Subject: Transformer for streets with buried cables

We run the electricity network in a group of towns and need a single-phase pad-mounted transformer to stand outdoors by the road and feed small groups of houses. It takes 7,200 V at 60 Hz and gives 240/120 V at 50 kVA, with five taps 2.5% apart. We would buy 1,200 a year, at a middling price.

Our 200 A cable loop rises through the pad and runs on through the unit. Our elbows need two IEEE 386 wells, 95 kV impulse strength and no exposed high-voltage metal. House cables go on 1-14 UNS studs. Earth lugs need a two-hole pad on each side, tapped 1/2-13 at 44.45 mm. Crews also need a place to park an elbow (IEEE C57.12.38) and to mount our 50 mm fault indicator. They draw the service fuse with an insulated stick and renew it on the spot.

Closed and off its shipping base, it may measure 850 mm wide, 1,200 mm deep and 1,050 mm high over everything, and weigh 700 kg ready for service. Full-load losses may reach 635 W, and the windings 65 K above the air. It must survive a short circuit at the house terminals and, if it is sealed, release excess pressure by itself.

The public can reach it day and night, in all weathers. The enclosure follows IEEE C57.12.28, with a captive pentahead bolt and a padlock with a 10 mm shackle; nobody may be able to push a wire in. One person must open it with at most 200 N, and it must stay open unaided. It should arrive on a base that takes forks 60 mm thick.

The builder is a tank-welding and coil-winding shop. Large press tools can't be paid off at this volume, and assembly is done with a hoist and hand tools.

The designer's answer:

**What 50 kVA asks of the copper, the tank and the crew**

The high-voltage side carries 50,000 / 7,200 = 6.94 A and the low-voltage side 50,000 / 240 = 208 A. The cable loop adds 200 A that never enters the winding. I estimate the impedance at 1.9%, so a short at the house terminals draws 208 / 0.019 = 10.9 kA. The other loads are internal pressure, an open hood resting on the tank, and people trying to get in.

**Oil instead of air**

A dry transformer needs large air clearances for 95 kV, and openings to let its heat out. Openings let in rain and wires. I choose a sealed tank of mineral oil, which insulates and carries heat to the walls. The tank is 740 mm wide and 470 mm deep, with the cable compartment in front of it.

**A core that stays low**

The winding works at 7.5 V a turn: 960 turns for 7,200 V, and two windings of 16 turns in series for 240 V. Taps every 24 turns, from 912 to 1,008, give the 2.5% steps.

One wound loop with the full 110 mm build would stand 230 + 2 x 110 = 450 mm high. Two loops of 55 mm share the flux and stand 340 mm. With 96% of the 110 x 175 mm section filled by steel, the flux density is 7.5 / (4.44 x 60 x 0.0185) = 1.52 T.

The high-voltage winding lies between the two low-voltage ones. Putting both of those inside it would set all the ampere-turns across one duct and raise the leakage. The low-voltage windings are 200 x 0.6 mm copper foil, at 208 / 120 = 1.7 A/mm².

**Heat through plain walls**

I estimate 135 W in the core and 485 W in the copper, 620 W together. Oil wets about 2.41 x 0.73 = 1.76 m² of wall, so each square metre sheds about 350 W. At roughly 10 W/m²K the oil runs 35 K above the air. The windings add about 25 K, which makes 60 K. But nearly a third of that wall faces the closed cable compartment. If it shed nothing, the oil would run 620 / (1.67 x 0.73 x 10) = 51 K above the air and the windings 76 K. So the back wall needs fins, which aren't in the model yet, unless a heat balance through the hood shows less than 65 K.

**Flat sheet under pressure**

The relief valve's spring presses with 7.4 N on an 11.7 mm seal line, so it opens at 7.4 / 107.5 = 0.069 N/mm². A plain 4 mm side wall, 465 mm across, would reach 0.07 x 465² / (2 x 4²) = 470 MPa, twice the yield of S235. Three belts of channel cut the widest free strip to 203 mm, and the stress there to 90 MPa. The belts' own bending has still to be worked out. The lid is bolted down on a nitrile gasket, since the inner fuse must stay reachable for repair. A weather cap covers its nuts and is bolted only from inside the locked compartment.

**A hood that takes the roof with it**

A side-hinged door under a fixed roof is lighter to open. But the service fuse leaves its bore upward at 35°, and its holder needs a 360 mm stroke. That lifts its upper end past 1,020 mm, while the roof is at about 910 mm. So the roof, front and sides form one hood, hinged at the top of the tank's front plate.

The hood weighs about 32 kg. With its centre of mass 0.47 m from the hinge and the handle 0.90 m away, the worst pull is 32 x 9.81 x 0.47 / 0.90 = 164 N. Its 2 mm sheet decides this: 3 mm would need about 245 N. Turned through 180°, the hood lies on two rubber stops on the cap, with its weight well behind the hinge.

**Rain out, wires out**

The hood's skin and an inner baffle straddle a rim round the front plate, and a lip on the sill below. Over the top the rim forms a gutter with a 13 mm lip. A drip bar under the hood's roof hangs 3.5 mm below the top of that lip, so neither water nor a wire has a straight way in.

The pentahead bolt only turns. It drives a staple 24 mm out through the hood's tab. The staple's 12 mm hole clears the tab far enough for a 10 mm shackle only in the last 5 mm, so the padlock can't go on over a half-closed lock.

**Fuses and taps worked from the front**

The service fuse is a 15 A link in a bayonet holder, with its contacts under oil. An 80 A backup fuse inside the tank clears internal faults. The tap changer has five positions 45° apart. Two sprung balls ride on ridges that meet at each position, so they find no rest between taps. A screw in the pointer locks it, because taps may be changed only with the unit dead.

**Heavy current through a steel wall**

Mild steel closed round a single 208 A stud would heat up. The three studs therefore pass through one stainless insert, and the stiffener that crosses it is stainless too. Bowed copper braids join the leads to the studs and take up the coil's tolerances. The 25 x 4 mm loop bar between the wells carries 200 A at 2.7 A/mm² beside its middle hole.

**What 1,200 a year pays for**

The tank, cap, hood and sill are mostly laser-cut and bent S235, welded and powder-coated, so a change costs no tool. Hinges, the lock's staple and the earth pads are 304, because coating wears off or must be left off there. Small moulds do pay: the fuse housing, the tap changer's body and the low-voltage clamps are moulded in BMC, with draft on their faces. Bushings are epoxy cast round copper. Fuses, oil gauge, drain valve, braids, the wells' inserts and insulated caps, weld studs and fasteners are bought.

**Order of assembly**

1. Weld, leak-test and coat the tank, cap, hood and sill.
2. Wind the coil, lace the core through it, fit the frame, dry it, then set four jack screws to 2 kN each on the coil and add the backup fuse.
3. Lower this unit through the tank's mouth onto two coned bosses. Slotted brackets then tie its top to the tank.
4. Fit bushings, bayonet fuse, tap changer and valves, and connect the leads.
5. Bolt the lid, fill with oil, and fit the cap, sill and hood.
6. Screw the unit to its skid, and lay the box of inserts and insulated caps on the boards inside the cable compartment.

**Check against the brief**

- Voltage and taps: met by the turns, 960 / 32 = 30 to 1, in steps of 24 / 960 = 2.5%.
- Wells, studs, earth pads, elbow parking and indicator mount: met by 3/8-16 and 1-14 studs, 1/2-13 holes at 44.45 mm, a 42 mm parking slot and a 52 mm hole for the 50 mm indicator.
- No exposed high-voltage metal: met once each well has its insert, with an elbow or an insulated cap on it. The loop bar makes both wells live from either cable, so with one elbow off, a dust cap alone would leave a live stud under soft plastic. Each unit therefore comes with two IEEE 386 inserts and two insulated caps with earth leads, in a box that isn't drawn. The installer fits the inserts before either cable goes live, and an earthed cap goes on whenever an elbow is off or parked. They add to the price.
- 200 A loop, with the heating of the mild steel round its wells, 95 kV impulse and short circuit: to be tested.
- Size closed: met, at 760 mm wide, 1,052 mm deep over handle and rear cleats, and 926 mm high over the hinges, against 850, 1,200 and 1,050 mm.
- Mass: met, against 700 kg. Another maker's unit of this rating weighs 553 kg; my estimate of the pieces comes nearer 590 kg, so the first unit must be weighed.
- Losses: 620 W estimated against 635 W, to be tested. Stray loss has to be worked out first, and thicker foil used if needed, with a wider core window to take it.
- Winding rise: 60 to 76 K estimated against 65 K, so not shown. The heat balance or fins must settle it, and then a test.
- Pressure relief: set for 69 kPa, to be tested.
- Opening force: met by calculation at 164 N against 200 N, before hinge friction. Staying open: met in still air, by 32 x 9.81 x 0.31 = 97 N m. A gust of about 400 Pa from behind would balance that, so the hood needs a stay, which the model lacks.
- Lock: met, with a captive pentahead bolt and a 12 mm hole for the 10 mm shackle. Wire probing, rain, and prying and coating to IEEE C57.12.28: to be tested.
- Fuse change: missed until the oil level comes down, since hot oil could run out of the open mouth. The holder draws fully clear with the tank shut, and its end plug unscrews for the new link; live switching is to be tested.
- Earthing of the hood: missed until the shop fits a bond strap.
- Forks: met, with 70 mm under the boards for 60 mm forks.
- Price: not costed, which must be done before release.

Besides cooling and wind on the hood, three weak spots are left, and I accept only the second. Oil swollen by 8% stands about 7 mm below the lip of the fuse's mouth, so the filling level matters: from an overfull tank or on a leaning pad, hot oil could run out over the crew. The cold level must come down, and the fuse's contacts and the oil gauge with it, since frost already leaves the upper contact little cover; how far has to be worked out for the coldest site, and it costs a little cooling. The backup fuse can be changed only with the lid off. Until it has a bond strap, the hood is earthed only through spring washers in its hinges. The shop must fit that strap before delivery; its length and run have to be tried over the full 180° swing, so that the hood can't pinch it.

**Shock, hot oil and a falling hood still to be kept from people**

The model that follows has neither the lower oil level, with its deeper fuse contacts and lower gauge, nor the hood's strap and stay. All three hold up its release, because each guards someone beside a live unit.

design.py (build123d, millimetres) builds the pieces and their assembly, and ends with product, the parts list, where each made piece names the folder of its shop programs. Its other words: bodies: what moves as one, the first standing still; joins: how the copies of a body hold; joints: a tree, each at 0 in the pose drawn; after: joints that move first; holds_by: the pair that keeps a setting, or hand, or load; stops: copies that meet at the end of a range; couples: gears, screws, belts and cables; followers: pushed along until they touch; springs: their two ends; cables: drawn only; order: each copy with the way it comes from, and how far; show: about six seconds of the product at work; comes_out: pulls right out; slack: loose by nature, but captive; along: threaded on before the wire is fixed; bends: pressed aside as the other moves; yearly: how many are made in a year; spec: the ratings, loads, sizes and flows of such a product; tools: tool points with their payload; harnesses: wires and cables with their ends, holds and runs, cut to length; fills: oil, gas, sand, potting or vacuum in a vessel, not drawn. Part 1 of 6:

FILE: design.py
from math import acos, asin, atan, cos, degrees, radians, sin, sqrt, tan

from build123d import *


# Heights (_Z) count from the transformer's base; y = 0 is the outer face of the front plate.
# A fitting is built along its own z, which points out of the front plate.

# Skid
BOARD_L, BOARD_W, BOARD_T = 880, 100, 50
BOARD_Y, BOARD_PITCH, BOARDS = -318, 200, 5  # rearmost board
RUNNER_W, RUNNER_H, RUNNER_PITCH, RUNNER_END = 55, 70, 402, 15
SKID_X = 28
SKID_H = RUNNER_H + BOARD_T
NAIL, NAILS = (3.4, 90, 8, 1), [(-6, -28), (-10, 0), (-6, 28)]  # shank, length, head across and high; their places at each crossing
CLEAT_T, CLEAT_W, CLEAT_REACH, CLEAT_NOSE, CLEAT_SLOT, PILOT_D = 4, 50, 30, 22, (22, 13), 5.5  # hold-down cleats

# Tank
WIDTH, HEIGHT, SHOULDER_R = 760, 910, 50
TANK_W, TANK_D, WALL_TOP = 740, 470, 868  # tank behind the front plate
PLATE_T, WALL_T, FLOOR_T, LID_T = 5, 4, 6, 5
WALL_R = 8
FLOOR_Z = 22
OIL_Z, OIL_LITRES = 750, 207  # filled cold; swollen by 8 % it stays under the fuse's mouth
FLOOR_BAR_X, FLOOR_BAR_W, FLOOR_BAR_L = 130, 30, 420
WELD_GAP = 0.2
STIFFENER_W, STIFFENER_H, STIFFENER_T = 50, 25, 5  # three belts of channel against the tank's pressure
BELT_Z, LID_STIFFENER_X, LID_STIFFENER_L = (235, 488, 695), 120, 385
FRONT_BELT_Z, BELT_X, BELT_Y = BELT_Z[::2], TANK_W / 2 - WALL_T - STIFFENER_H, (PLATE_T + STIFFENER_H, TANK_D - WALL_T - STIFFENER_H)
FLANGE_W, FLANGE_T, MOUTH_R = 34, 8, 10  # flange, lid and gaskets
GASKET_T, GASKET_SET = 4, 3.2  # nitrile sheet, squeezed by a fifth
LID_FRONT, LID_INSET, LID_GASKET_W = 10, 2, 11
GASKET_STOP_L, GASKET_STOP_W, GASKET_STOP_X, GASKET_STOP_OUT = 345, 6, 185, 9  # the last from the row of studs
LID_STUDS_X, LID_STUDS_Y, LID_STUD_L, LID_HOLE = 8, 5, 20, 10
FLANGE_Z = WALL_TOP + FLANGE_T
LID_Z = FLANGE_Z + GASKET_SET
TANK_Y = (PLATE_T + TANK_D) / 2
RIM_INSET, RIM_T, RIM_D = 18, 3, 35
GUTTER_H, GUTTER_T = 13, 2
CAP_Z, CAP_D, CAP_FOLD = 815, TANK_D + 24, 18  # weather cap's skirt
TONGUE_X, TONGUE_W, TONGUE_T, TONGUE_Y, TONGUE_SLOPE, TONGUE_PLAY = 302, 30, 6, (-28, 14, 100), 15, 1  # y of its tip, knee and heel
TONGUE_Z, CAP_BOLT_Y = HEIGHT - RIM_INSET, -18
FORK_X, FORK_T, FORK_H, FORK_L, FORK_ROOT, FORK_SLOT = (-280, 0, 280), 4, 36, 18, 5, 4
LIFT_Y, LIFT_Z = 190, 775  # over the centre of mass with the hood shut
LIFT_BOSS_D, SMALL_BOSS_D, LIFT_PAD_D, LIFT_PAD_T = 32, 20, 80, 6
NAMEPLATE_W, NAMEPLATE_H, NAMEPLATE_Z, RIVET_INSET, RIVET_HOLE = 140, 64, 860, 7, 3.2

# Hood, hinges, sill and lock
SKIN_T, SKIN_R, HOOD_T, HOOD_R = 2.5, 2.5, 2, 2  # sheet thicknesses
SILL_H, SILL_D, SILL_LIP, SILL_FOOT, SILL_RETURN = 125, 479, 18, 26, 11.5
SILL_RELIEF = 1.5  # slits beside the ears that shut the front corners
HOOD_D, HOOD_GAP, HOOD_TOP, HOOD_FOOT = 480, 3, 911.5, SILL_H - 1  # shut, its sides rest on the sill's round shoulders
HOOD_TIP_R = 10  # the rear lower corners of its sides and side baffles
BAFFLE_INSET, BAFFLE_Y, BAFFLE_RISE, BAFFLE_GAP = 24, 56, 30, 6  # the last from the front plate and the sill
FRONT_BAFFLE_W, FRONT_BAFFLE_RISE = 50, 42
BAFFLE_STRIP_L, BAFFLE_STRIP_Z = 400, SILL_H + SILL_LIP + 4
DRIP_Y, DRIP_T, DRIP_H = -24, 3, 8
RIB_Z, RIB_W, RIB_D, RIB_L = 519, 62, 20, WIDTH - 16
HINGE_X, LEAF_W, LEAF_T, LEAF_L, LEAF_PLAY = 188, 38, 3, 30, 0.7
FIXED_LEAF_X, HOOD_LEAF_X = HINGE_X - (LEAF_W + LEAF_PLAY) / 2, HINGE_X + (LEAF_W + LEAF_PLAY) / 2
HINGE_PIN_D, PIN_TIP, PIN_HOOK, PIN_HOOK_L, PIN_BEND_R = 8, -52, 51, 28, 12  # tip and hook from the hinge's middle
PIN_CHAMFER, PIN_DROOP, HOOK_NOTCH_W, HOOK_NOTCH_L = 1, 58, 16, 14  # the hook hangs against the front plate's edge
PIN_KEEPER, KEEPER_D, KEEPER_L = -LEAF_W - 2, 3, 12  # spring pin behind the inner leaf
KNUCKLE_CURL, KNUCKLE_R = 290, HINGE_PIN_D / 2 + 0.25
HINGE_Y, HINGE_Z = PLATE_T - KNUCKLE_R, HOOD_TOP + LEAF_T + KNUCKLE_R
BUMPER_H, BUMPER_Y = 2 * HINGE_Z - HOOD_TOP - HEIGHT, TANK_D - 10  # hood stops
GRIP_Z, GRIP_W, GRIP_REACH, GRIP_D, GRIP_R = 185, 140, 45, 10, 15
TAB_X, TAB_W, TAB_T, TAB_DROP, TAB_LAP = -36, 113, 4, 77, 40
TAB_CORNER, TAB_HOLE, TAB_SLOT, TAB_EYE_X, TAB_EYE_D = 10, 18, (11, 44, 3), -60, 33
LOCK_Z = 80
STAPLE_X, TAB_SLOT_Z = -29, 74
STAPLE_T, STAPLE_W, STAPLE_NOSE, STAPLE_PLAY, STAPLE_THROW, SHACKLE_HOLE, SHACKLE_IN = 5, 40, 3, 0.5, 24, 12, 13  # the last from its tip
LOCK_CUP_D, LOCK_CUP_L, LOCK_CUP_DEPTH, LOCK_CUP_HOLE = 38, 23, 18, 13.5
LOCK_FLANGE_D, LOCK_FLANGE_T, PENTAGON_R, PENTAGON_H = 28, 3, 11, 9  # IEEE C57.12.28 pentahead, for the 13/16 inch socket
LOCK_RUN_OUT, LOCK_JOURNAL_D, LOCK_FLOAT, LOCK_TAIL_L, LOCK_CHAMFER = 3, 10, 0.5, 16, 1
TAIL_PIN, TAIL_PIN_D, TAIL_PIN_L = 12, 2.5, 16  # the first from the tail washer's face
LOCK_NUT_T, LOCK_NUT_EDGE, STAPLE_TAIL_W, STAPLE_TAIL_L = 12, 14, 14, STAPLE_THROW + 5
KEEP_T, KEEP_H, KEEP_SPAN, KEEP_L, KEEP_BOLT_X, KEEP_HOLE = 3, STAPLE_W, 100, 176, 72, 12  # the hole clears a square neck
KEEP_D = LOCK_CUP_L + STAPLE_THROW + LOCK_NUT_T  # from the sill's face to the inside of the keep's back
LOCK_THREAD_L, LOCK_GRIP = KEEP_D - LOCK_CUP_DEPTH - LOCK_FLOAT, KEEP_D - LOCK_CUP_DEPTH + KEEP_T + LOCK_FLOAT
SILL_BOLT_Y, SILL_BOLT_Z = -21, (34, 73, 112)

# Threads: diameter and pitch
UNC_3_8, UNC_1_2, UNC_5_8, UNS_1 = (9.5, 25.4 / 16), (12.7, 25.4 / 13), (15.9, 25.4 / 11), (25.4, 25.4 / 14)
NPT_1_4, NPT_3_4, NPT_TAPER = (13.7, 25.4 / 18), (26.7, 25.4 / 14), 1 / 16  # sealed with pipe compound; the taper is cut but not drawn
TAP_DRILLS = {UNC_3_8: 8, UNC_1_2: 10.8}
M3, M4, M5, M6, M8, M10, M12, M16 = (3, 0.5), (4, 0.7), (5, 0.8), (6, 1), (8, 1.25), (10, 1.5), (12, 1.75), (16, 2)
M16_FINE, M26, M57 = (16, 1.5), (26, 1.5), (57, 2)
M3_CLEAR, M4_CLEAR, M5_CLOSE, M5_CLEAR, M6_CLEAR, M6_COARSE, M8_CLOSE, M8_CLEAR, M10_CLEAR, M16_CLEAR = 3.4, 4.5, 5.3, 5.5, 6.6, 7, 8.4, 9, 11, 17  # ISO 273
HEXAGONS = {4: (7, 2.8, 3.2), 5: (8, 3.5, 4.7), 6: (10, 4, 5.2), 8: (13, 5.3, 6.8), 9.5: (14.3, 6, 8.3), 10: (16, 6.4, 8.4), 12.7: (19, 8, 11), 16: (24, 10, 14.8)}  # flats, head, nut
WASHERS = {5: (5.3, 10, 1), 8: (8.4, 16, 1.6), 10: (10.5, 20, 2)}
WAVE_WASHER = (8.4, 16, 0.5)  # DIN 137: one in each hinge presses on the knuckles' bare ends and bonds the hood to the tank; drawn flat
TOOTHED_WASHERS = {6: (6.4, 11, 0.7), 8: (8.4, 15, 0.8)}  # DIN 6798: they bite through the paint and earth the sill and the cap
# DIN 6796 conical washers; drawn flat
SPRING_WASHERS = {3: (3.2, 7, 0.6), 5: (5.3, 11, 1.2), 6: (6.4, 14, 1.5), 8: (8.4, 18, 2), 10: (10.5, 23, 2.5), 16: (17, 39, 4)}
STUD_FOOT = 0.8  # the collar that welding leaves round a stud
PAN_HEADS = {3: (5.6, 2.4), 4: (8, 3.1), 5: (9.5, 3.7)}
SOCKET_HEADS = {5: (8.5, 4, 2.75)}  # across; the key and its depth
CUP_HEADS = {8: (20, 4.5, 5), 10: (24, 5, 6)}  # DIN 603: across, high, and the length of the square neck
NYLON_COLLARS = {4: (6.6, 5.6, 1.8)}  # across the foot and the top, and high
SLOTTED_NUTS = {10: (12, 8, 2.8)}  # DIN 935: high, to the slots' floor, and their width

# HV wells: IEEE 386, 200 A; hole 65, three studs on 111
WELL_X, WELL_Z = (-260, -26), 548
WELL_HOLE, WELL_CIRCLE = 65, 111
WELL_FLANGE, WELL_MOUTH, WELL_DEPTH, WELL_TAIL = 16, 46, 48, -90  # cavity and tail
WELL_FLOOR, WELL_STUD_L, WELL_END_L = WELL_MOUTH - WELL_DEPTH, 17, 20
WELL_WAIST, WELL_KNURL = (-44, -24), (-78, -63)
WELL_DRILLED, WELL_TAPPED, WELL_STUD_DOG, WELL_STUD_KEY = 20, 17.5, (7, 5), (4, 4)  # the stud's dog point and hexagon socket: across, long
WELL_ROD_D, WELL_GASKET_D, WELL_FLANGE_D, WELL_SEAT_D, WELL_NECK_D, WELL_CONE = 20, 80, 92, 86, 62, (42, 32)  # the cone at its mouth and floor
WELL_TAIL_SHAPE = [(17, WELL_TAIL + 5), (20, -48), (31, -22)]  # radius and z
CLAMP_T, CLAMP_H, CLAMP_TIP, CLAMP_SIDE, CLAMP_CORNER_R, CLAMP_BORE, CLAMP_HOLE = 2.5, 9, 83, 54, 17, 68, 11
CLAMP_RING = (41, 37)  # the ring that is pressed up round its bore: radius of the foot and of the crown
CAP_WALL, CAP_SKIRT, CAP_BORE, CAP_BEAD = 2, 21, (59.4, 60.8), (0.4, 3)  # soft dust cap; its bore at the crown and at the rim; its gripping bead: height, width
LOOP_BAR_W = 25
STUD_L, STUD_ANGLES = 35, (30, 150, 270)

# LV bushings: hole 47.5, three studs on 86; terminals 1-14 UNS
LV_X, LV_PITCH, LV_TOP_Z, LV_LOW_Z = 197, 165, 600, 415
X3, X1, X2 = (LV_X - LV_PITCH / 2, LV_TOP_Z), (LV_X + LV_PITCH / 2, LV_TOP_Z), (LV_X, LV_LOW_Z)
LV_HOLE, LV_CIRCLE = 47.5, 86
LV_FLANGE, LV_CLAMP, LV_NOSE, LV_TIP, LV_TAIL = 11, 22, 44, 100, -38
LV_CLAMP_BORE, LV_THREAD_Z, LV_WAIST, LV_KNURL = 50, LV_NOSE + 8, (-30, -12), (26, 38)
LV_TAIL_D, LV_SHANK_D, LV_NOSE_D, LV_GASKET_D = 42, 46.4, 49, 61
LV_FLANGE_SIDE, LV_FLANGE_R = 32, 40  # the flange's flats and horns under the clamp
LV_LOBE_R, LV_FOOT_R, LV_POCKET_R, LV_POCKET_PITCH, LV_POCKET, LV_POCKET_DEPTH = 11.5, 10, 28.8, 17, (12, 3), 1.5
LV_INNER_L, SPACER_D = 35, 32
INSERT_PROUD, INSERT_W, INSERT_FOOT, INSERT_Z = 1, 296, 100, (351, 531, 666)

# Other fittings on the front plate
PARK_X, PARK_Z, PARK_T = sum(WELL_X) / 2, 550, 2
PARK_W, PARK_H, PARK_D, PARK_SLOT, PARK_THROAT, PARK_FLARE = 64, 63, 18, 42, 23, 4
INDICATOR_X, INDICATOR_Z, INDICATOR_W, INDICATOR_H, INDICATOR_D, INDICATOR_HOLE = 43, 318, 81, 86, 32, 52
INDICATOR_CIRCLE, INDICATOR_ANGLES, INDEX_HOLE = 66, range(40, 141, 25), 4
GAUGE_X, GAUGE_Z, GAUGE_W, GAUGE_HOLE, GAUGE_SCREWS, GAUGE_PAD, GAUGE_T, GAUGE_STOP_D = 77, 783, 58, 32, 42, 15, 12, 8
GAUGE_THREAD, GAUGE_DRILLED = 10.5, 12  # the pad's blind holes
GAUGE_CORNER_R, GAUGE_DIAL_D, GAUGE_DIAL_Z, GAUGE_DIAL_T, GAUGE_GLASS_T, GAUGE_TICK_R, GAUGE_TICK, POINTER_Z = 5, 44, 5, 1, 2, 18.5, (5, 1), 7
FLOAT_SWING, FLOAT_ARM, FLOAT_KNEE, FLOAT_Z, FLOAT, SPINDLE_D, GAUGE_BEARING = 35, 75, -45, -137, (12, 40), 4, (8, 26)  # float and bearing: radius, length
FLOAT_DIP = degrees(asin((GAUGE_Z - OIL_Z) / FLOAT_ARM))
FILL_X, RELIEF_X, PORT_Z = 185, 273, 854
HALF_COUPLINGS, PIPE_THREAD_L = {NPT_1_4: (19, 17.5), NPT_3_4: (35, 25.5)}, 14  # ASME B16.11, class 3000: diameter, length
PIPE_STAND, FILL_D, FILL_HEAD, FILL_SQUARE, FILL_SQUARE_H = 1.5, 35, 10, 17, 11  # a taper thread is tight before its shoulder seats
DRAIN_X, DRAIN_Z, DRAIN_STEM, DRAIN_SAMPLER, DRAIN_END, DRAIN_WHEEL = 169, 80, 58, 83, 97, 62  # as the valve is screwed in, its wheel passes in front of the floor lip
DRAIN_FLATS, DRAIN_NECK_R, DRAIN_GLOBE_R, DRAIN_GLOBE_L, DRAIN_BONNET, DRAIN_GLAND = 34, 15, 20, 34, 24, 34
DRAIN_BORE, DRAIN_SEAT_D, DRAIN_SEAT, DRAIN_CHAMBER_D, DRAIN_DISC, DRAIN_PLUG_L = 18, 13, -2, 22, (16, 4), 11
DRAIN_THREAD, DRAIN_TURNS, DRAIN_BACK_SEAT = (8, 2), 5, 18
DRAIN_LIFT = DRAIN_TURNS * DRAIN_THREAD[1]
WHEEL_R, WHEEL_T, WHEEL_LOBES, WHEEL_HOLES = 24, 6, (21, 8), (14, 6)  # lobes and holes: circle's radius, number
BOND_BOSS, NEUTRAL_BOSS, EARTH_BOSS_H = (-308, 846), (301, 345), 28
PAD_X, PAD_Z, PAD_L, PAD_W, PAD_T, NEMA_PITCH = 282, 109, 85, 48, 20, 44.45
TAG_T, TAG_DROP, TAG_D, TAG_NECK, TAG_HOLE = 1, 40, 40, 22, 13.5
EARTH_BAR_Z, EARTH_BAR_W, EARTH_BAR_L, EARTH_BAR_D, EARTH_BAR_R = 120, 144, 115, 12, 18
PORTS = [(FILL_X, PORT_Z, NPT_3_4), (DRAIN_X, DRAIN_Z, NPT_3_4), (RELIEF_X, PORT_Z, NPT_1_4)]
RELIEF_BORE, RELIEF_SEAT, RELIEF_TOP, RELIEF_LIFT, RELIEF_VENT_D, RELIEF_VENT_Z = 8, 20, 44, 4, 5, 23
RELIEF_TIP, RELIEF_ENGAGED = 2, 10  # ASME B1.20.1: hand-tight and three turns
RELIEF_FLATS, RELIEF_HEXAGON, RELIEF_NECK_D, RELIEF_VENT_ANGLES = 22, (17, 29), 21, range(30, 360, 60)
RELIEF_CAP_D, RELIEF_CAP_T, RELIEF_CAP_FLATS, RELIEF_CAP_HEAD, RELIEF_SPIGOT, RELIEF_POCKET_D, RELIEF_WEB = 25, 3, 17, 4, 14, 10.5, 42
RELIEF_SEAL, POPPET_NOSE, POPPET_NOSE_H = (9, 2), (10.2, 9.2), 1.7  # O-ring: bore, cord; the nose that holds it, at its tip and root
POPPET_D, POPPET_BACK, POPPET_STEM_D, POPPET_POST_D = 14, RELIEF_SEAT + 5, 7.6, 6
RELIEF_SPRING, RELIEF_COILS, RELIEF_NEWTONS = (0.8, 9.8, RELIEF_WEB - POPPET_BACK), 6, 7.4  # wire, outside, fitted length
RING_Z, RING_R, RING_HOLE, RING_WIRE = 54, 8, 2.5, 1.5  # pull ring

# Weld bosses: diameter, length, thread and, if it is blind, its depth
LIFTING_BOSS, EARTH_BOSS = (LIFT_BOSS_D, 38, UNC_5_8, 22), (SMALL_BOSS_D, EARTH_BOSS_H, M10)
SILL_SPACER = (14, RIM_INSET - SKIN_T, M8)

# Bayonet fuse, measured along its bore
FUSE_X, FUSE_Z, FUSE_SLOPE, FUSE_CROSS = -157, 783, 35, 5
FUSE_MOUTH, FUSE_END, FUSE_BORE, FUSE_TUBE = 58, -298, 23, 30
FUSE_SEAT, FUSE_WAIST, FUSE_WAIST_Z, FUSE_RIBS, FUSE_KEY = 30, 20, -115, (-92.5, -132.5), (6, 25.5)  # key: width, distance from the middle
FERRULE_D, FERRULE_L, FERRULE_TOP, FERRULE_PITCH, FERRULE_SOCKET = 19, 38, -158, 90, 12
FERRULE_CORE, FERRULE_THREAD, CARTRIDGE_D, CARTRIDGE_BORE, LINK_D, LINK_HEAD = 22, 18, 15, 8, 6, 1.5
PLUG_D, PLUG_FLATS, PLUG_FLATS_L, PLUG_HEAD, PLUG_VENT = 17, 14, 9.5, 12, 4
ROD_VENT_Z, LINK_PORT_D, LINK_PORT = FERRULE_TOP + 8, 3, 10  # the last from the link's ends
FUSE_CONTACTS = [FERRULE_TOP - FERRULE_L / 2 - k * FERRULE_PITCH for k in range(2)]
FERRULE_END = FERRULE_TOP - FERRULE_PITCH - FERRULE_L
CONTACT_PAD, CONTACT_T, CONTACT_R, INSERT_HOLE = 23, 0.8, 2.4, (6.4, 8.5)
CONTACT_PRESS, CONTACT_FREE = 0.1, 3  # free, each contact finger is bent so many degrees further: it is pressed back by 1.2 in all
CONTACT_W, CONTACT_REACH, CONTACT_PAD_W, CONTACT_MARGIN, BACKING_REACH = 24, 6, 14, 2, 2
CONTACT_FINGERS, CONTACT_SLIT, CONTACT_ROOT, CONTACT_TAIL, CONTACT_TAIL_W = 3, 1.5, 19, 19, 12
CONTACT_SCREWS = [z - drop for drop in (0, CONTACT_TAIL) for z in FUSE_CONTACTS]
FUSE_WASHER_T, CAM_R, CAM_LIFT, CAM_PIN_D, SEAL_L = 2.5, 12, 2, 3, 18
SEAL_D, SEAL_BAND_D, SEAL_BAND_W = 18.5, 24.5, 3
CAM_PIN, CAM_NOSE, CAM_RISE = FUSE_MOUTH + FUSE_WASHER_T + CAM_R, 8, 0.5  # the nose lifts the stem by so much more before the cam drops onto its flat
ROD_D, STEM_COLLAR, STEM_THREAD = 18, 5, 18
ROD_TOP = FUSE_MOUTH - SEAL_L - STEM_COLLAR
HANDLE_TURN, HANDLE_W, HANDLE_SLOT, HANDLE_EYE, HOOK_R = 25, 20, 8.4, (-35, 6), 28
HANDLE_EYE_D, HANDLE_RIM, HANDLE_BACK, HANDLE_TOP, HOOK_END, FUSE_WASHER_D = 18, 6, -24, 11, 234, 46  # the hook ends at that angle
SHIELD_Z, SHIELD_TURN, SHIELD_T, SHIELD_CLIP_T, SHIELD_BARB, SHIELD_NECK = 27, 18, 2.5, 3, 0.7, 28
SHIELD_RIM, SHIELD_FLOOR, SHIELD_DEPTH = (86, -40, -120), (66, -86, -106), 38  # width, upper and lower edge
VENT_Y, VENT_D, VENT_L, VENT_GAP, FUSE_FLANGE_T, FUSE_BOSS, FUSE_NUT_H = 15, 4, 24, 0.5, 6, 10, 7
VENT_RIB_R, FUSE_NOTCH_R, FUSE_NOTCHES = 3, 37, 8
VENT_HEAD, VENT_PLUG_L, VENT_FLAT, VENT_BARB = (9, 2.5), 9, 1, 0.3
FUSE_FLANGE_D, FUSE_GASKET_D, FUSE_NUT_D, FUSE_COLLAR_D, FUSE_COLLAR_T, SHIELD_BEAD_D = 75, 74, 70, 40, 4, 34
INNER_SEAT = -PLATE_T - GASKET_SET
FUSE_BACK = INNER_SEAT - FUSE_FLANGE_T

# Tap changer
TAP_X, TAP_Z, TAP_STEP, TAP_POSITIONS = -180, 313, 45, 5
TAP_FLOOR, TAP_RIM, TAP_DECK_T, TAP_DECK_R, TAP_SCREW_R = -14, -54, 6, 53, 47.5
TAP_CONTACT_R, TAP_HEAD, TAP_DETENT_R, TAP_RIM_T = 29, 5, 21, 5
TAP_NECK, TAP_PLAY, TAP_NUT_H, DIAL_T = 14, 0.3, 10, 3
TAP_KEY_TOP = DIAL_T - 0.5
TAP_BORE, TAP_PIN_D, TAP_KEY, TAP_STUD_L, ROTOR_D, DETENT_BORE = 12, 4, (4, 15.5), 21, 58, 10.2  # key: width, reach
TAP_CUP_R, TAP_THREAD_Z, TAP_VENT_R, TAP_STOP = 37, -4, 34, (-4.3, 34)
DIAL_TICKS, DIAL_TICK_W = (19, 23.5), 0.6
INDEX_R, INDEX_SCREW_L, KNOB_TOE, KNOB_TOE_Z = 27, 25, 33.5, 25.5  # the locking screw in the pointer
DIAL_D, TAP_NUT_FLATS, TAP_GASKET_D, TAP_GASKET_STOP, TAP_STOP_BLOCK, DECK_INLET, DECK_VENT = 59, 36, 52, (29, 32.5), (5, 8, 14), 16, 5
TAP_HEAD_D, TAP_CROWN_D, TAP_CROWN_H, TAP_SEAL, TAP_GROOVE_W = 13, 3, 2.2, (9, 1.8), 2.4
BRIDGE_D, BRIDGE_BORE, FINGER_W, FINGER_ROOT, FINGER_SLOPE = 35, 14, 8, 5, 5
FINGER_DROP = (TAP_CONTACT_R * cos(radians(TAP_STEP / 2)) + TAP_CROWN_D / 2 - FINGER_ROOT) * tan(radians(FINGER_SLOPE))
TAP_PILOT_D, ROTOR_HUB_D, ROTOR_FLOAT, ROTOR_PIN_L, ROTOR_PIN_TIP = 8, 24, 0.2, 50, 35
BALL_D, RIDGE_H, RIDGE_SLOPE, RIDGE_W = 10, 5.5, 28, 8
KNOB_SKIRT_D, KNOB_HUB_D, KNOB_BLADE_T, KNOB_EYE_D, KNOB_TOP, KNOB_POINTER, KNOB_HEEL, KNOB_WAIST = 42, 24, 13, 14, 82, 25, -18, 44
ROTOR_PIN, KNOB_PIN, DETENT_FLOOR = -25, 29, -43
ROTOR_TOP, ROTOR_END, TAP_SHOULDER = TAP_FLOOR - RIDGE_H - 2 * ROTOR_FLOAT, round(TAP_RIM + TAP_HEAD - CONTACT_PRESS + FINGER_DROP + CONTACT_T, 1), TAP_RIM + WASHERS[8][2]
BALL_LIFT = TAP_DETENT_R * sin(radians(TAP_STEP / 2)) * tan(radians(RIDGE_SLOPE)) + BALL_D / 2 * (1 - 1 / cos(radians(RIDGE_SLOPE)))
BALL_Z = TAP_FLOOR - RIDGE_H - BALL_D / 2 + BALL_LIFT
TAP_SEALS, KNOB_EYE, KNOB_BORE = (-3, 6), (-2, 68), KNOB_PIN + 6.5
DETENT_SPRING, DETENT_COILS, DETENT_NEWTONS = (1.3, 9.6, 18.5), 7, 38
BRIDGE_SCREWS, BRIDGE_THREAD = [(-12.5, 0), (12.5, 0)], 9
TAP_ANGLES = [90 + (k - (TAP_POSITIONS - 1) / 2) * TAP_STEP for k in range(TAP_POSITIONS)]
TAP_CONTACT_ANGLES = [90 + (k - TAP_POSITIONS / 2) * TAP_STEP for k in range(TAP_POSITIONS + 1)]

# Core, coil and frame
KVA, HV_VOLTS, LV_VOLTS, HZ = 50, 7200, 240, 60
LV_TURNS, LV_FOIL, HV_TURNS, TAP_TURNS, HV_WIRE_D, STRIP_T = 16, (200, 0.6), 960, 24, 2.24, 0.27
HV_LAYERS, LAYER_PAPER = 14, 0.5
CORE_X, CORE_Y = 110, (PLATE_T + TANK_D - WALL_T) / 2
STRIP_W, CORE_BUILD, WINDOW_W, WINDOW_H, WINDOW_R = 175, 55, 89, 230, 6
LOOP_W, LOOP_H = WINDOW_W + 2 * CORE_BUILD, WINDOW_H + 2 * CORE_BUILD
FRAME_T, FRAME_R, FRAME_FLANGE, FRAME_H, CORE_PAD_T = 3, 3, 38, 392, 6
FRAME_HALF_X, FRAME_HALF_Y = LOOP_W + CORE_PAD_T + FRAME_T, STRIP_W / 2 + 2 * FRAME_T
CORE_Z = FLOOR_Z + FRAME_T + CORE_PAD_T + LOOP_H / 2
BAND_Y, BAND_W, BAND_T, CORE_PAD_Y, CORE_PAD_L, CORE_PAD_W = 30, 12.7, 0.5, 64, 300, 40
STRAP_W, STRAP_T, STRAP_END = 16, 0.5, -120
COIL_H, HV_H, FORMER_X, FORMER_Y, FORMER_R = 220, 184, 113, 178, 3
BUILD = {"former": 3, "inner LV": 12, "inner duct": 4, "inner barrier": 3, "HV": 42, "outer duct": 4, "outer barrier": 3, "outer LV": 12, "wrap": 1}
INSIDE = {name: sum(list(BUILD.values())[:k]) for k, name in enumerate(BUILD)}
OUTSIDE = {name: INSIDE[name] + BUILD[name] for name in BUILD}
COIL_TOP, END_COLLAR_T = CORE_Z + COIL_H / 2, (COIL_H - HV_H) / 2
STICK_X, STICK_Y, STICK_W = (-40, 40), (-60, 0, 60), 8
CORNER_STICK_W, STICKS_A_CORNER = (6, 2.5), {"inner duct": 2, "outer duct": 5}  # across its foot and its crown
LEAD_W, LEAD_T, LEAD_PITCH, LEAD_JOG_Z = 30, 4, 36, 333
# Outside the core's window the windings are thicker: in front by their two bars, behind by the tap leads
FRONT_BULGE, REAR_BULGE = {"inner LV": 2 * LEAD_T, "outer LV": 2 * LEAD_T}, {"HV": 4}
BRAID_L, BRAID_T, BRAID_END, BRAID_BENDS, BRAID_BOW = 100, 5, 18, (20, 40, 56, 76), 10  # its length between the holes
YOKE_PAD_T, YOKE_PAD_W = (WINDOW_H - COIL_H) / 2, 32
COIL_SPACER_W, COIL_SPACER_L, COIL_SPACER_Y, COIL_SPACER_X = 20, 24, 91, (40, 100, 136)  # under the inner LV, the HV and the outer LV winding
SUPPORT_RISE = CORE_Z - WINDOW_H / 2 - FLOOR_Z - FRAME_FLANGE
SUPPORT_L, SUPPORT_GROOVE, SUPPORT_BACK, SUPPORT_WEB, SUPPORT_SHELF, LEG_PAD_T = 300, 14, -5.5, 8, 22, 3
BLOCK_L, BLOCK_W, BLOCK_H, BLOCK_GAP, BLOCK_X = 88, 30, 25, 5, 97  # the gap under the brace takes a coil that comes out tall
OIL_WAY_W, OIL_WAY_H, OIL_WAY_PITCH = 10, 6, 48
CLEAT_BAR_W, CLEAT_BAR_T, LEAD_BRACE_Z, LEAD_CLEAT_Y, LEAD_CLEAT_ENDS = 30, 12, 462, (14, 70), (-2, 140)
BRACE_T, BRACE_Z, BRACE_TOP = 6, COIL_TOP + BLOCK_H + BLOCK_GAP, FLOOR_Z + FRAME_H
BRACE_BOLT_X, BRACE_BOLT_Z, TOP_BOLT_Z = 185, 380, 396
JACK_BOSS_W, JACK_BOSS_H, JACK_L, SHOE_D, SHOE_H, SHOE_SINK = 20, 25, 100, 18, 8, 3  # the shoe lies so deep in its block, and the screw in the shoe
JACK_Y = FRAME_HALF_Y + BRACE_T + JACK_BOSS_W / 2
STAY_X, STAY_T, STAY_D, STAY_W, STAY_H, STAY_SLOT = 170, 4, 50, 80, 70, 19
STAY_Y = PLATE_T + STAY_D - CORE_Y  # the front one's face, from the core's middle
SLING_X, SLING_Z, SLING_HOLE = 140, 392, 20
BRACKET_W, BRACKET_T, BRACKET_TOE, BRACKET_END, BRACKET_SLOT = 50, 6, 25, 10, 19
BRACKET_BOLT_Y, BRACKET_SHIFT = (35, 65), 6  # it slides so far each way on the frame
BOSS_X, BOSS_D, BOSS_H, BOSS_TIP, BOSS_CONE, BOSS_ROOT = 182, 24, 20, 12, 10, FLOOR_T + 4
BOSS_HOLE, BOSS_SLOT = 25, 28
BACKUP_X, BACKUP_Z, BACKUP_D, BACKUP_L, BACKUP_STUD_L = CORE_X, 500, 56, 250, 14
BACKUP_BOARD_T, BACKUP_BOLT_X, SADDLE_X, SADDLE_BOLT_Z, SADDLE_H, SADDLE_GAP = 6, 50, 60, 42, 38, 7
BRACED_X = (CORE_X - LEAD_PITCH, X1[0])
SADDLE_T, SADDLE_W = 20, 2 * SADDLE_BOLT_Z + 24
BACKUP_BOARD_Y = CORE_Y + FRAME_HALF_Y + BRACE_T
POST_D, POST_L, POST_THREAD, POST_TIE, POST_HOLE = 18, 50, 19, 43, 5
HV_LEAD_Y = FORMER_Y / 2 + INSIDE["HV"] + (BUILD["HV"] + REAR_BULGE["HV"]) / 2
TAP_LEAD_X, NEUTRAL_LEAD_X, LINE_LEAD_X, LEAD_HOLE, TAP_LEAD_SLOT = -40, -5, 55, 12, (34, 14)
EARTH_STUD_X, FRAME_STUD_Y, FRAME_STUD_Z, EARTH_STUD_L, LUG_T = (-140, -200), 60, 280, 20, 1


# Sketches and places that several pieces share

def polar(radius, angle):
    return radius * cos(radians(angle)), radius * sin(radians(angle))


def threaded(thread, tip, shoulder):
    """The outline of a threaded end: the chamfer at its tip and the relief at its shoulder."""
    r, pitch = thread[0] / 2, thread[1]
    root, way = round(r - 0.7 * pitch, 2), 1 if shoulder > tip else -1
    relief = shoulder - way * round(1.6 * pitch, 1)
    return [(root, tip), (r, tip + way * (r - root)), (r, relief - way * (r - root)), (root, relief), (root, shoulder)]


def half_section(*points):
    """A turned piece's outline as (radius, z)."""
    with BuildSketch(Plane.XZ) as section:
        Polygon(*points, align=None)
    return section.sketch


def ring(bore, outside, thickness):
    with BuildPart() as piece:
        Cylinder(outside / 2, thickness, align=ON_FLOOR)
        Hole(bore / 2)
    return piece.part


def drilled_hole(d, depth):
    """What a twist drill takes out, from z = 0 upward."""
    with BuildPart() as hole:
        revolve(half_section((0, 0), (d / 2, 0), (d / 2, depth), (0, depth + 0.3 * d)), Axis.Z)
    return hole.part


def strip(path, thickness, radius):
    """The section of bent sheet round its middle line, with the inner radius at each corner."""
    points = [Vector(*p) for p in path]
    ways = [(b - a).normalized() for a, b in zip(points, points[1:])]
    normals = [Vector(-w.Y, w.X) for w in ways]
    mitres = [normals[0], *((a + b) / (1 + a.dot(b)) for a, b in zip(normals, normals[1:])), normals[-1]]
    left, right = ([p + m * side * thickness / 2 for p, m in zip(points, mitres)] for side in (1, -1))
    with BuildSketch() as section:
        Polygon(*right, *left[::-1], align=None)
        for k in range(1, len(points) - 1):
            inner, outer = (left[k], right[k]) if ways[k - 1].cross(ways[k]).Z > 0 else (right[k], left[k])
            fillet(section.vertices().sort_by_distance(outer)[0], radius + thickness)
            fillet(section.vertices().sort_by_distance(inner)[0], radius)
    return section.sketch


def channel(width, depth, thickness, radius):
    """A bent U with its legs on y = 0 and its back at y = depth."""
    x, y = (width - thickness) / 2, depth - thickness / 2
    return strip([(-x, 0), (-x, y), (x, y), (x, 0)], thickness, radius)


def arch(inset, bottom, top):
    """The enclosure's front outline with its round shoulders, drawn in by inset."""
    with BuildSketch() as outline:
        with Locations((0, bottom)):
            Rectangle(WIDTH - 2 * inset, top - inset - bottom, align=(Align.CENTER, Align.MIN))
        fillet(outline.vertices().group_by(Axis.Y)[-1], SHOULDER_R - inset)
    return outline.sketch


def arch_band(inset, width, bottom, top):
    with BuildSketch() as band:
        add(arch(inset, bottom, top))
        add(arch(inset + width, bottom, top), mode=Mode.SUBTRACT)
    return band.sketch


def across(y):
    """The upright plane at y; it faces the front."""
    return Plane.XZ.offset(-y)


def insert_outline(gap):
    low, knee, top = INSERT_Z
    half = [(INSERT_FOOT / 2, low), (INSERT_W / 2, knee), (INSERT_W / 2, top)]
    with BuildSketch() as outline:
        Polygon(*[(LV_X + x, z) for x, z in half], *[(LV_X - x, z) for x, z in half[::-1]], align=None)
        fillet(outline.vertices(), 5)
        if gap:
            offset(amount=gap)
    return outline.sketch


def flange_outline(front, inset):
    with BuildSketch() as outline:
        with Locations((0, front)):
            Rectangle(TANK_W - 2 * inset, TANK_D - inset - front, align=(Align.CENTER, Align.MIN))
        fillet(outline.vertices().group_by(Axis.Y)[-1], WALL_R + WALL_T - inset)
    return outline.sketch


def tank_mouth():
    with BuildSketch() as mouth:
        with Locations((0, TANK_Y)):
            RectangleRounded(TANK_W - 2 * FLANGE_W, TANK_D - PLATE_T - 2 * FLANGE_W, MOUTH_R)
    return mouth.sketch


def coil_reach(layer, share):
    """How far a layer lies out from the former's bore at the sides, in front and behind; share: from 0 at its inside to 1 at its outside."""
    under = list(BUILD)[:list(BUILD).index(layer)]
    return [INSIDE[layer] + sum(bulge.get(name, 0) for name in under) + share * (BUILD[layer] + bulge.get(layer, 0)) for bulge in ({}, FRONT_BULGE, REAR_BULGE)]


def coil_ring(layer):
    with BuildSketch() as ring:
        for share, mode in ((1, Mode.ADD), (0, Mode.SUBTRACT)):
            side, front, rear = coil_reach(layer, share)
            with Locations((0, (rear - front) / 2)):
                RectangleRounded(FORMER_X + 2 * side, FORMER_Y + front + rear, FORMER_R + side, mode=mode)
    return ring.sketch


def lead_y(layer, start):
    """The middle of the bar on the first or last turn of an LV winding, from the coil's axis."""
    return -FORMER_Y / 2 - (coil_reach(layer, 0)[1] + LEAD_T / 2 if start else coil_reach(layer, 1)[1] - LEAD_T / 2)


def braid_foot(x, stud):
    """Where an upright bar at x ends, and the angle at which its braid rises from there to the stud."""
    angle = degrees(acos((stud[0] - x) / BRAID_L))
    return (x, stud[1] - polar(BRAID_L, angle)[1]), angle


ON_FLOOR = (Align.CENTER, Align.CENTER, Align.MIN)
HANGING = (Align.CENTER, Align.CENTER, Align.MAX)
SIDES = (-1, 1)
LID_STUDS = [((i / (LID_STUDS_X - 1) - 0.5) * (TANK_W - FLANGE_W), TANK_Y + (j / (LID_STUDS_Y - 1) - 0.5) * (TANK_D - PLATE_T - FLANGE_W))
             for j in range(LID_STUDS_Y) for i in range(LID_STUDS_X) if i in (0, LID_STUDS_X - 1) or j in (0, LID_STUDS_Y - 1)]
NAMEPLATE_RIVETS = [(i * (NAMEPLATE_W / 2 - RIVET_INSET), j * (NAMEPLATE_H / 2 - RIVET_INSET)) for i in SIDES for j in SIDES]
GAUGE_HOLES = [(i * GAUGE_SCREWS / 2, j * GAUGE_SCREWS / 2) for i in SIDES for j in SIDES]
CLEAT_X = WIDTH / 2 - SILL_FOOT - CLEAT_REACH
CLEAT_Y = (2 * BOARD_Y + (BOARDS - 1) * BOARD_PITCH - TANK_D - CLEAT_REACH, TANK_D + CLEAT_REACH)
LV_SHOULDER_Y = CORE_Y + lead_y("outer LV", False) + LEAD_T / 2
LV_SHOULDER = -LV_SHOULDER_Y - INSERT_PROUD
SPACER_L = BUILD["outer LV"] - BRAID_T
SKID_PILOTS = [(side * CLEAT_X - SKID_X, CLEAT_Y[0] - BOARD_Y) for side in SIDES]


# Skid

def make_skid_runner():
    with BuildPart() as runner:
        Box(RUNNER_W, (BOARDS - 1) * BOARD_PITCH + BOARD_W + 2 * RUNNER_END, RUNNER_H, align=ON_FLOOR)
    return runner.part


def make_skid_board():
    with BuildPart() as board:
        Box(BOARD_L, BOARD_W, BOARD_T, align=HANGING)
    return board.part


def make_skid_end_board():
    with BuildPart() as board:
        add(make_skid_board())
        with Locations(SKID_PILOTS):
            Hole(PILOT_D / 2)
    return board.part


def make_hold_down_cleat():
    with BuildPart() as cleat:
        with BuildSketch() as outline:
            with Locations((-CLEAT_REACH, 0)):
                Rectangle(CLEAT_REACH + CLEAT_NOSE, CLEAT_W, align=(Align.MIN, Align.CENTER))
            fillet(outline.vertices().group_by(Axis.X)[-1], 6)
            SlotOverall(*CLEAT_SLOT, mode=Mode.SUBTRACT)
        extrude(amount=CLEAT_T)
    return cleat.part


# Tank

def make_front_plate():
    holes = [*[(x, WELL_Z, WELL_HOLE) for x in WELL_X], (FUSE_X, FUSE_Z, M57[0] + 1), (TAP_X, TAP_Z, M26[0] + 1), (GAUGE_X, GAUGE_Z, GAUGE_HOLE),
             *[(x, z, HALF_COUPLINGS[size][0] + 2 * WELD_GAP) for x, z, size in PORTS]]
    with BuildPart() as plate:
        with BuildSketch(across(PLATE_T)):
            add(arch(0, 0, HEIGHT))
            add(insert_outline(WELD_GAP), mode=Mode.SUBTRACT)
            for x, z, d in holes:
                with Locations((x, z)):
                    Circle(d / 2, mode=Mode.SUBTRACT)
            with Locations((FUSE_X + FUSE_KEY[1] + 0.5, FUSE_Z)):  # keys keep the fuse housing and the tap changer from turning
                Rectangle(5, FUSE_KEY[0] - 0.6, align=(Align.MIN, Align.CENTER))
            with Locations((TAP_X, TAP_Z)):
                Rectangle(TAP_KEY[0] + 1, TAP_KEY[1] + 0.5, align=(Align.CENTER, Align.MAX), mode=Mode.SUBTRACT)
            with Locations([(side * TONGUE_X, TONGUE_Z + TONGUE_T / 2) for side in SIDES]):  # slots for the cap's tongues, above the lid
                RectangleRounded(TONGUE_W + 4 * TONGUE_PLAY, TONGUE_T + 2 * TONGUE_PLAY, TONGUE_PLAY, mode=Mode.SUBTRACT)
        extrude(amount=PLATE_T)
    return plate.part


def make_lv_insert():
    """Non-magnetic, so that no steel ring closes round one LV stud."""
    with BuildPart() as insert:
        with BuildSketch(across(PLATE_T)):
            add(insert_outline(0))
            with Locations(X3, X1, X2):
                Circle(LV_HOLE / 2, mode=Mode.SUBTRACT)
        extrude(amount=PLATE_T + INSERT_PROUD)
    return insert.part


def make_tank_wall():
    x, back = (TANK_W - WALL_T) / 2, TANK_D - WALL_T / 2
    with BuildPart() as wall:
        extrude(strip([(-x, PLATE_T), (-x, back), (x, back), (x, PLATE_T)], WALL_T, WALL_R), WALL_TOP)
        with BuildSketch(Plane.YZ):
            with Locations((LIFT_Y, LIFT_Z)):
                Circle(LIFT_BOSS_D / 2 + WELD_GAP)
        extrude(amount=TANK_W, both=True, mode=Mode.SUBTRACT)
    return wall.part


def make_tank_floor():
    with BuildPart() as floor:
        with BuildSketch():
            add(flange_outline(PLATE_T, WALL_T + WELD_GAP))
            with Locations([(CORE_X + side * BOSS_X, CORE_Y) for side in SIDES]):
                Circle(BOSS_D / 2 + WELD_GAP, mode=Mode.SUBTRACT)
        extrude(amount=-FLOOR_T)
    return floor.part


def make_floor_bar():
    with BuildPart() as bar:
        Box(FLOOR_BAR_W, FLOOR_BAR_L, FLOOR_Z - FLOOR_T, align=ON_FLOOR)
    return bar.part


def rolled_channel(length):
    """Its back lies on z = 0; its legs are stitch-welded to the plate that it stiffens."""
    with BuildPart() as bar:
        with BuildSketch(Plane.YZ):
            Rectangle(STIFFENER_W, STIFFENER_H, align=(Align.CENTER, Align.MIN))
            with Locations((0, STIFFENER_T)):
                Rectangle(STIFFENER_W - 2 * STIFFENER_T, STIFFENER_H, align=(Align.CENTER, Align.MIN), mode=Mode.SUBTRACT)
        extrude(amount=length / 2, both=True)
    return bar.part


def make_stiffener():
    return rolled_channel(TANK_W - 2 * (WALL_T + WALL_R))


def make_middle_stiffener():
    """Stainless, as it crosses the LV insert between the studs."""
    return make_stiffener()


def make_side_stiffener():
    return rolled_channel(BELT_Y[1] - BELT_Y[0] - 2 * WELD_GAP)


def make_lid_stiffener():
    return rolled_channel(LID_STIFFENER_L)


def make_floor_lip():
    with BuildPart() as lip:
        Box(WIDTH - 2 * (RIM_INSET + RIM_T + WELD_GAP), RIM_D, FLOOR_T, align=(Align.CENTER, Align.MAX, Align.MAX))
    return lip.part


def make_rim():
    with BuildPart() as rim:
        extrude(across(0) * arch_band(RIM_INSET, RIM_T, SKIN_T + 1, HEIGHT), RIM_D)
        with BuildSketch(Plane.YZ):
            with Locations([(SILL_BOLT_Y, z) for z in SILL_BOLT_Z]):
                Circle(M8_CLEAR / 2)
        extrude(amount=WIDTH, both=True, mode=Mode.SUBTRACT)
        with Locations([(side * TONGUE_X, CAP_BOLT_Y, TONGUE_Z) for side in SIDES]):
            Hole(M6_COARSE / 2, RIM_T)
    return rim.part


def make_gutter_lip():
    """Seal-welded to the rim's front edge: the rain that comes in behind the hood runs along it, over the shoulders and down the sides."""
    with BuildPart() as lip:
        with BuildSketch(across(-RIM_D)):
            add(arch(RIM_INSET, HEIGHT - SHOULDER_R - RIM_T, HEIGHT + GUTTER_H))
            add(arch(RIM_INSET + RIM_T, 0, HEIGHT), mode=Mode.SUBTRACT)
        extrude(amount=GUTTER_T)
    return lip.part


def make_top_flange():
    with BuildPart() as flange:
        with BuildSketch():
            add(flange_outline(PLATE_T, 0))
            add(tank_mouth(), mode=Mode.SUBTRACT)
        extrude(amount=FLANGE_T)
    return flange.part


def make_lid_gasket():
    """It lies inside the row of studs."""
    with BuildPart() as gasket:
        with BuildSketch():
            offset(tank_mouth(), LID_GASKET_W)
            add(tank_mouth(), mode=Mode.SUBTRACT)
        extrude(amount=GASKET_T)
    return gasket.part


def make_gasket_stop():
    """Outside the row of studs; the lid is drawn down onto it."""
    with BuildPart() as stop:
        Box(GASKET_STOP_L, GASKET_STOP_W, GASKET_SET, align=ON_FLOOR)
    return stop.part


def make_lid():
    with BuildPart() as lid:
        with BuildSketch():
            add(flange_outline(LID_FRONT, LID_INSET))
            with Locations(LID_STUDS):
                Circle(LID_HOLE / 2, mode=Mode.SUBTRACT)
        extrude(amount=LID_T)
    return lid.part


def make_weather_cap():
    with BuildPart() as cap:
        extrude(across(CAP_D) * arch_band(0, SKIN_T, CAP_Z, HEIGHT), CAP_D - PLATE_T - 0.5)
        with Locations([(side * FIXED_LEAF_X, PLATE_T, HEIGHT) for side in SIDES]):
            Box(LEAF_W + 10, 2 * LEAF_T + 2, 4 * SKIN_T, mode=Mode.SUBTRACT)
    return cap.part


def make_cap_back():
    """Its folded edge slides into the forks on the tank."""
    y, z = CAP_D - SKIN_T / 2, CAP_Z + SKIN_T / 2
    with BuildPart() as back:
        extrude(Plane.YZ * strip([(CAP_D - CAP_FOLD, z), (y, z), (y, HEIGHT)], SKIN_T, SKIN_R), WIDTH / 2, both=True)
        with BuildSketch(across(CAP_D)):
            add(arch(SKIN_T + WELD_GAP, CAP_Z, HEIGHT))
            with Locations([(x, NAMEPLATE_Z + z) for x, z in NAMEPLATE_RIVETS]):
                Circle(RIVET_HOLE / 2, mode=Mode.SUBTRACT)
        extrude(amount=CAP_FOLD, mode=Mode.INTERSECT)
    return back.part


def make_cap_tongue():
    """Welded under the cap, it passes through the front plate and is bolted to the rim from inside the locked compartment; sealant beds it in both."""
    (tip, knee, heel), low, high = TONGUE_Y, TONGUE_T / 2, HEIGHT - SKIN_T - TONGUE_T / 2 - TONGUE_Z
    path = [(tip, low), (knee, low), (knee + (high - low) / tan(radians(TONGUE_SLOPE)), high), (heel, high)]
    with BuildPart() as tongue:
        extrude(Plane.YZ * strip(path, TONGUE_T, TONGUE_T), TONGUE_W / 2, both=True)
        with Locations((0, CAP_BOLT_Y, TONGUE_T)):
            Hole(M6[0] / 2)
    return tongue.part


def make_cap_fork():
    """Carries the cap's back and holds it down."""
    with BuildPart() as fork:
        with BuildSketch(Plane.YZ) as outline:
            Rectangle(FORK_L, FORK_H, align=(Align.MIN, Align.CENTER))
            with Locations((FORK_ROOT, 0)):
                Rectangle(FORK_L, FORK_SLOT, align=(Align.MIN, Align.CENTER), mode=Mode.SUBTRACT)
            chamfer(outline.vertices().group_by(Axis.X)[-1], 3)
        extrude(amount=FORK_T / 2, both=True)
    return fork.part


def make_nameplate():
    with BuildPart() as plate:
        with BuildSketch():
            RectangleRounded(NAMEPLATE_W, NAMEPLATE_H, 4)
            with Locations(NAMEPLATE_RIVETS):
                Circle(RIVET_HOLE / 2, mode=Mode.SUBTRACT)
        extrude(amount=TAG_T)
    return plate.part


def tap_drill(thread):
    return TAP_DRILLS.get(thread, round(thread[0] - thread[1], 1))

def tapped_boss(d, length, thread, depth=None):
    """A round boss with its face at z = 0; blind if it has a depth."""
    with BuildPart() as boss:
        Cylinder(d / 2, length, align=HANGING)
        chamfer(boss.edges().filter_by(GeomType.CIRCLE).sort_by(Axis.Z)[-1], 0.3)
        Hole(thread[0] / 2, depth)
        if depth:
            Hole(tap_drill(thread) / 2, depth + round(3 * thread[1]))
    return boss.part


def make_lifting_boss():
    return tapped_boss(*LIFTING_BOSS)


def make_lifting_pad():
    """Doubles the wall round a lifting boss."""
    return ring(LIFT_BOSS_D + 2 * WELD_GAP, LIFT_PAD_D, LIFT_PAD_T)


def make_earth_boss():
    return tapped_boss(*EARTH_BOSS)


def make_floor_boss():
    """Passes through the floor and is welded beneath it, so that the frame fits it closely."""
    with BuildPart() as boss:
        revolve(half_section((0, -BOSS_ROOT), (BOSS_D / 2, -BOSS_ROOT), (BOSS_D / 2, BOSS_H - BOSS_CONE), (BOSS_TIP / 2, BOSS_H), (0, BOSS_H)), Axis.Z)
    return boss.part


def make_slotted_brace():
    with BuildPart() as brace:
        extrude(channel(STAY_W, STAY_D, STAY_T, STAY_T), STAY_H / 2, both=True)
        with BuildSketch(Plane.XZ):
            RectangleRounded(M10_CLEAR, STAY_SLOT, 1)
        extrude(amount=-STAY_D, mode=Mode.SUBTRACT)
    return brace.part


def make_parking_stand():
    """Takes the foot of a stand-off bushing, IEEE C57.12.38."""
    flank = [(PARK_SLOT / 2, 0), (PARK_SLOT / 2, PARK_THROAT), (PARK_SLOT / 2 + PARK_FLARE, PARK_H / 2)]
    with BuildPart() as stand:
        extrude(Plane.XZ * channel(PARK_W, PARK_D, PARK_T, PARK_T), PARK_H / 2, both=True)
        with BuildSketch():
            Circle(PARK_SLOT / 2)
            Polygon(*flank, *[(-x, y) for x, y in flank[::-1]], align=None)
        extrude(amount=PARK_D, mode=Mode.SUBTRACT)
    return stand.part


def make_indicator_bracket():
    with BuildPart() as bracket:
        extrude(Plane.XZ * channel(INDICATOR_W, INDICATOR_D, SKIN_T, SKIN_R), INDICATOR_H / 2, both=True)
        with Locations((0, 0, INDICATOR_D)):
            Hole(INDICATOR_HOLE / 2, SKIN_T)
            with Locations([polar(INDICATOR_CIRCLE / 2, angle) for angle in INDICATOR_ANGLES]):
                Hole(INDEX_HOLE / 2, SKIN_T)
    return bracket.part


def make_earth_pad():
    """NEMA two-hole pad, tapped 1/2-13."""
    with BuildPart() as pad:
        Box(PAD_L, PAD_W, PAD_T, align=ON_FLOOR)
        fillet(pad.edges().filter_by(Axis.Z), 4)
        with GridLocations(NEMA_PITCH, 0, 2, 1):
            Hole(UNC_1_2[0] / 2)
    return pad.part


def make_earth_tag():
    with BuildPart() as tag:
        with BuildSketch():
            with Locations((0, -TAG_DROP / 2)):
                SlotCenterToCenter(TAG_DROP, TAG_NECK, rotation=90)
            with Locations((0, -TAG_DROP)):
                Circle(TAG_D / 2)
            Circle(TAG_HOLE / 2, mode=Mode.SUBTRACT)
        extrude(amount=TAG_T)
    return tag.part


def bent_rod(path, d, radius):
    with BuildPart() as rod:
        with BuildLine() as line:
            FilletPolyline(*path, radius=radius)
        with BuildSketch(Plane(path[0], z_dir=Vector(path[1]) - Vector(path[0]))):
            Circle(d / 2)
        sweep(path=line.wire())
    return rod.part


def rod_loop(width, reach, d, radius):
    """A U of rod that stands out to -y."""
    x = width / 2
    return bent_rod([(-x, 0, 0), (-x, -reach, 0), (x, -reach, 0), (x, 0, 0)], d, radius)


def make_earth_bar():
    return rod_loop(EARTH_BAR_W, EARTH_BAR_L, EARTH_BAR_D, EARTH_BAR_R)


# Hinges and hood; the hood's pieces are built as they lie when it is shut

def make_hinge_leaf():
    """The knuckle lies round x, and the leaf runs to -y under it."""
    outer = KNUCKLE_R + LEAF_T
    with BuildPart() as leaf:
        with BuildSketch(Plane.YZ):
            Circle(outer)
            Circle(KNUCKLE_R, mode=Mode.SUBTRACT)
            Polygon((0, 0), polar(2 * outer, KNUCKLE_CURL - 90), (0, -2 * outer), align=None, mode=Mode.SUBTRACT)
            with Locations((0, -outer)):
                Rectangle(LEAF_L, LEAF_T, align=(Align.MAX, Align.MIN))
        extrude(amount=LEAF_W / 2, both=True)
    return leaf.part


def make_hinge_pin():
    """Its hook lies in a notch of the shut hood, so that it can be drawn only when the hood is open."""
    with BuildPart() as pin:
        add(bent_rod([(0, 0, PIN_TIP), (0, 0, PIN_HOOK), (0, -PIN_HOOK_L, PIN_HOOK)], HINGE_PIN_D, PIN_BEND_R))
        chamfer(pin.faces().filter_by(GeomType.PLANE).edges(), PIN_CHAMFER)
        with Locations(Plane((0, 0, PIN_KEEPER), z_dir=(0, 1, 0))):
            Hole(KEEPER_D / 2)
    return pin.part


def make_hood_handle():
    return rod_loop(GRIP_W, GRIP_REACH, GRIP_D, GRIP_R)
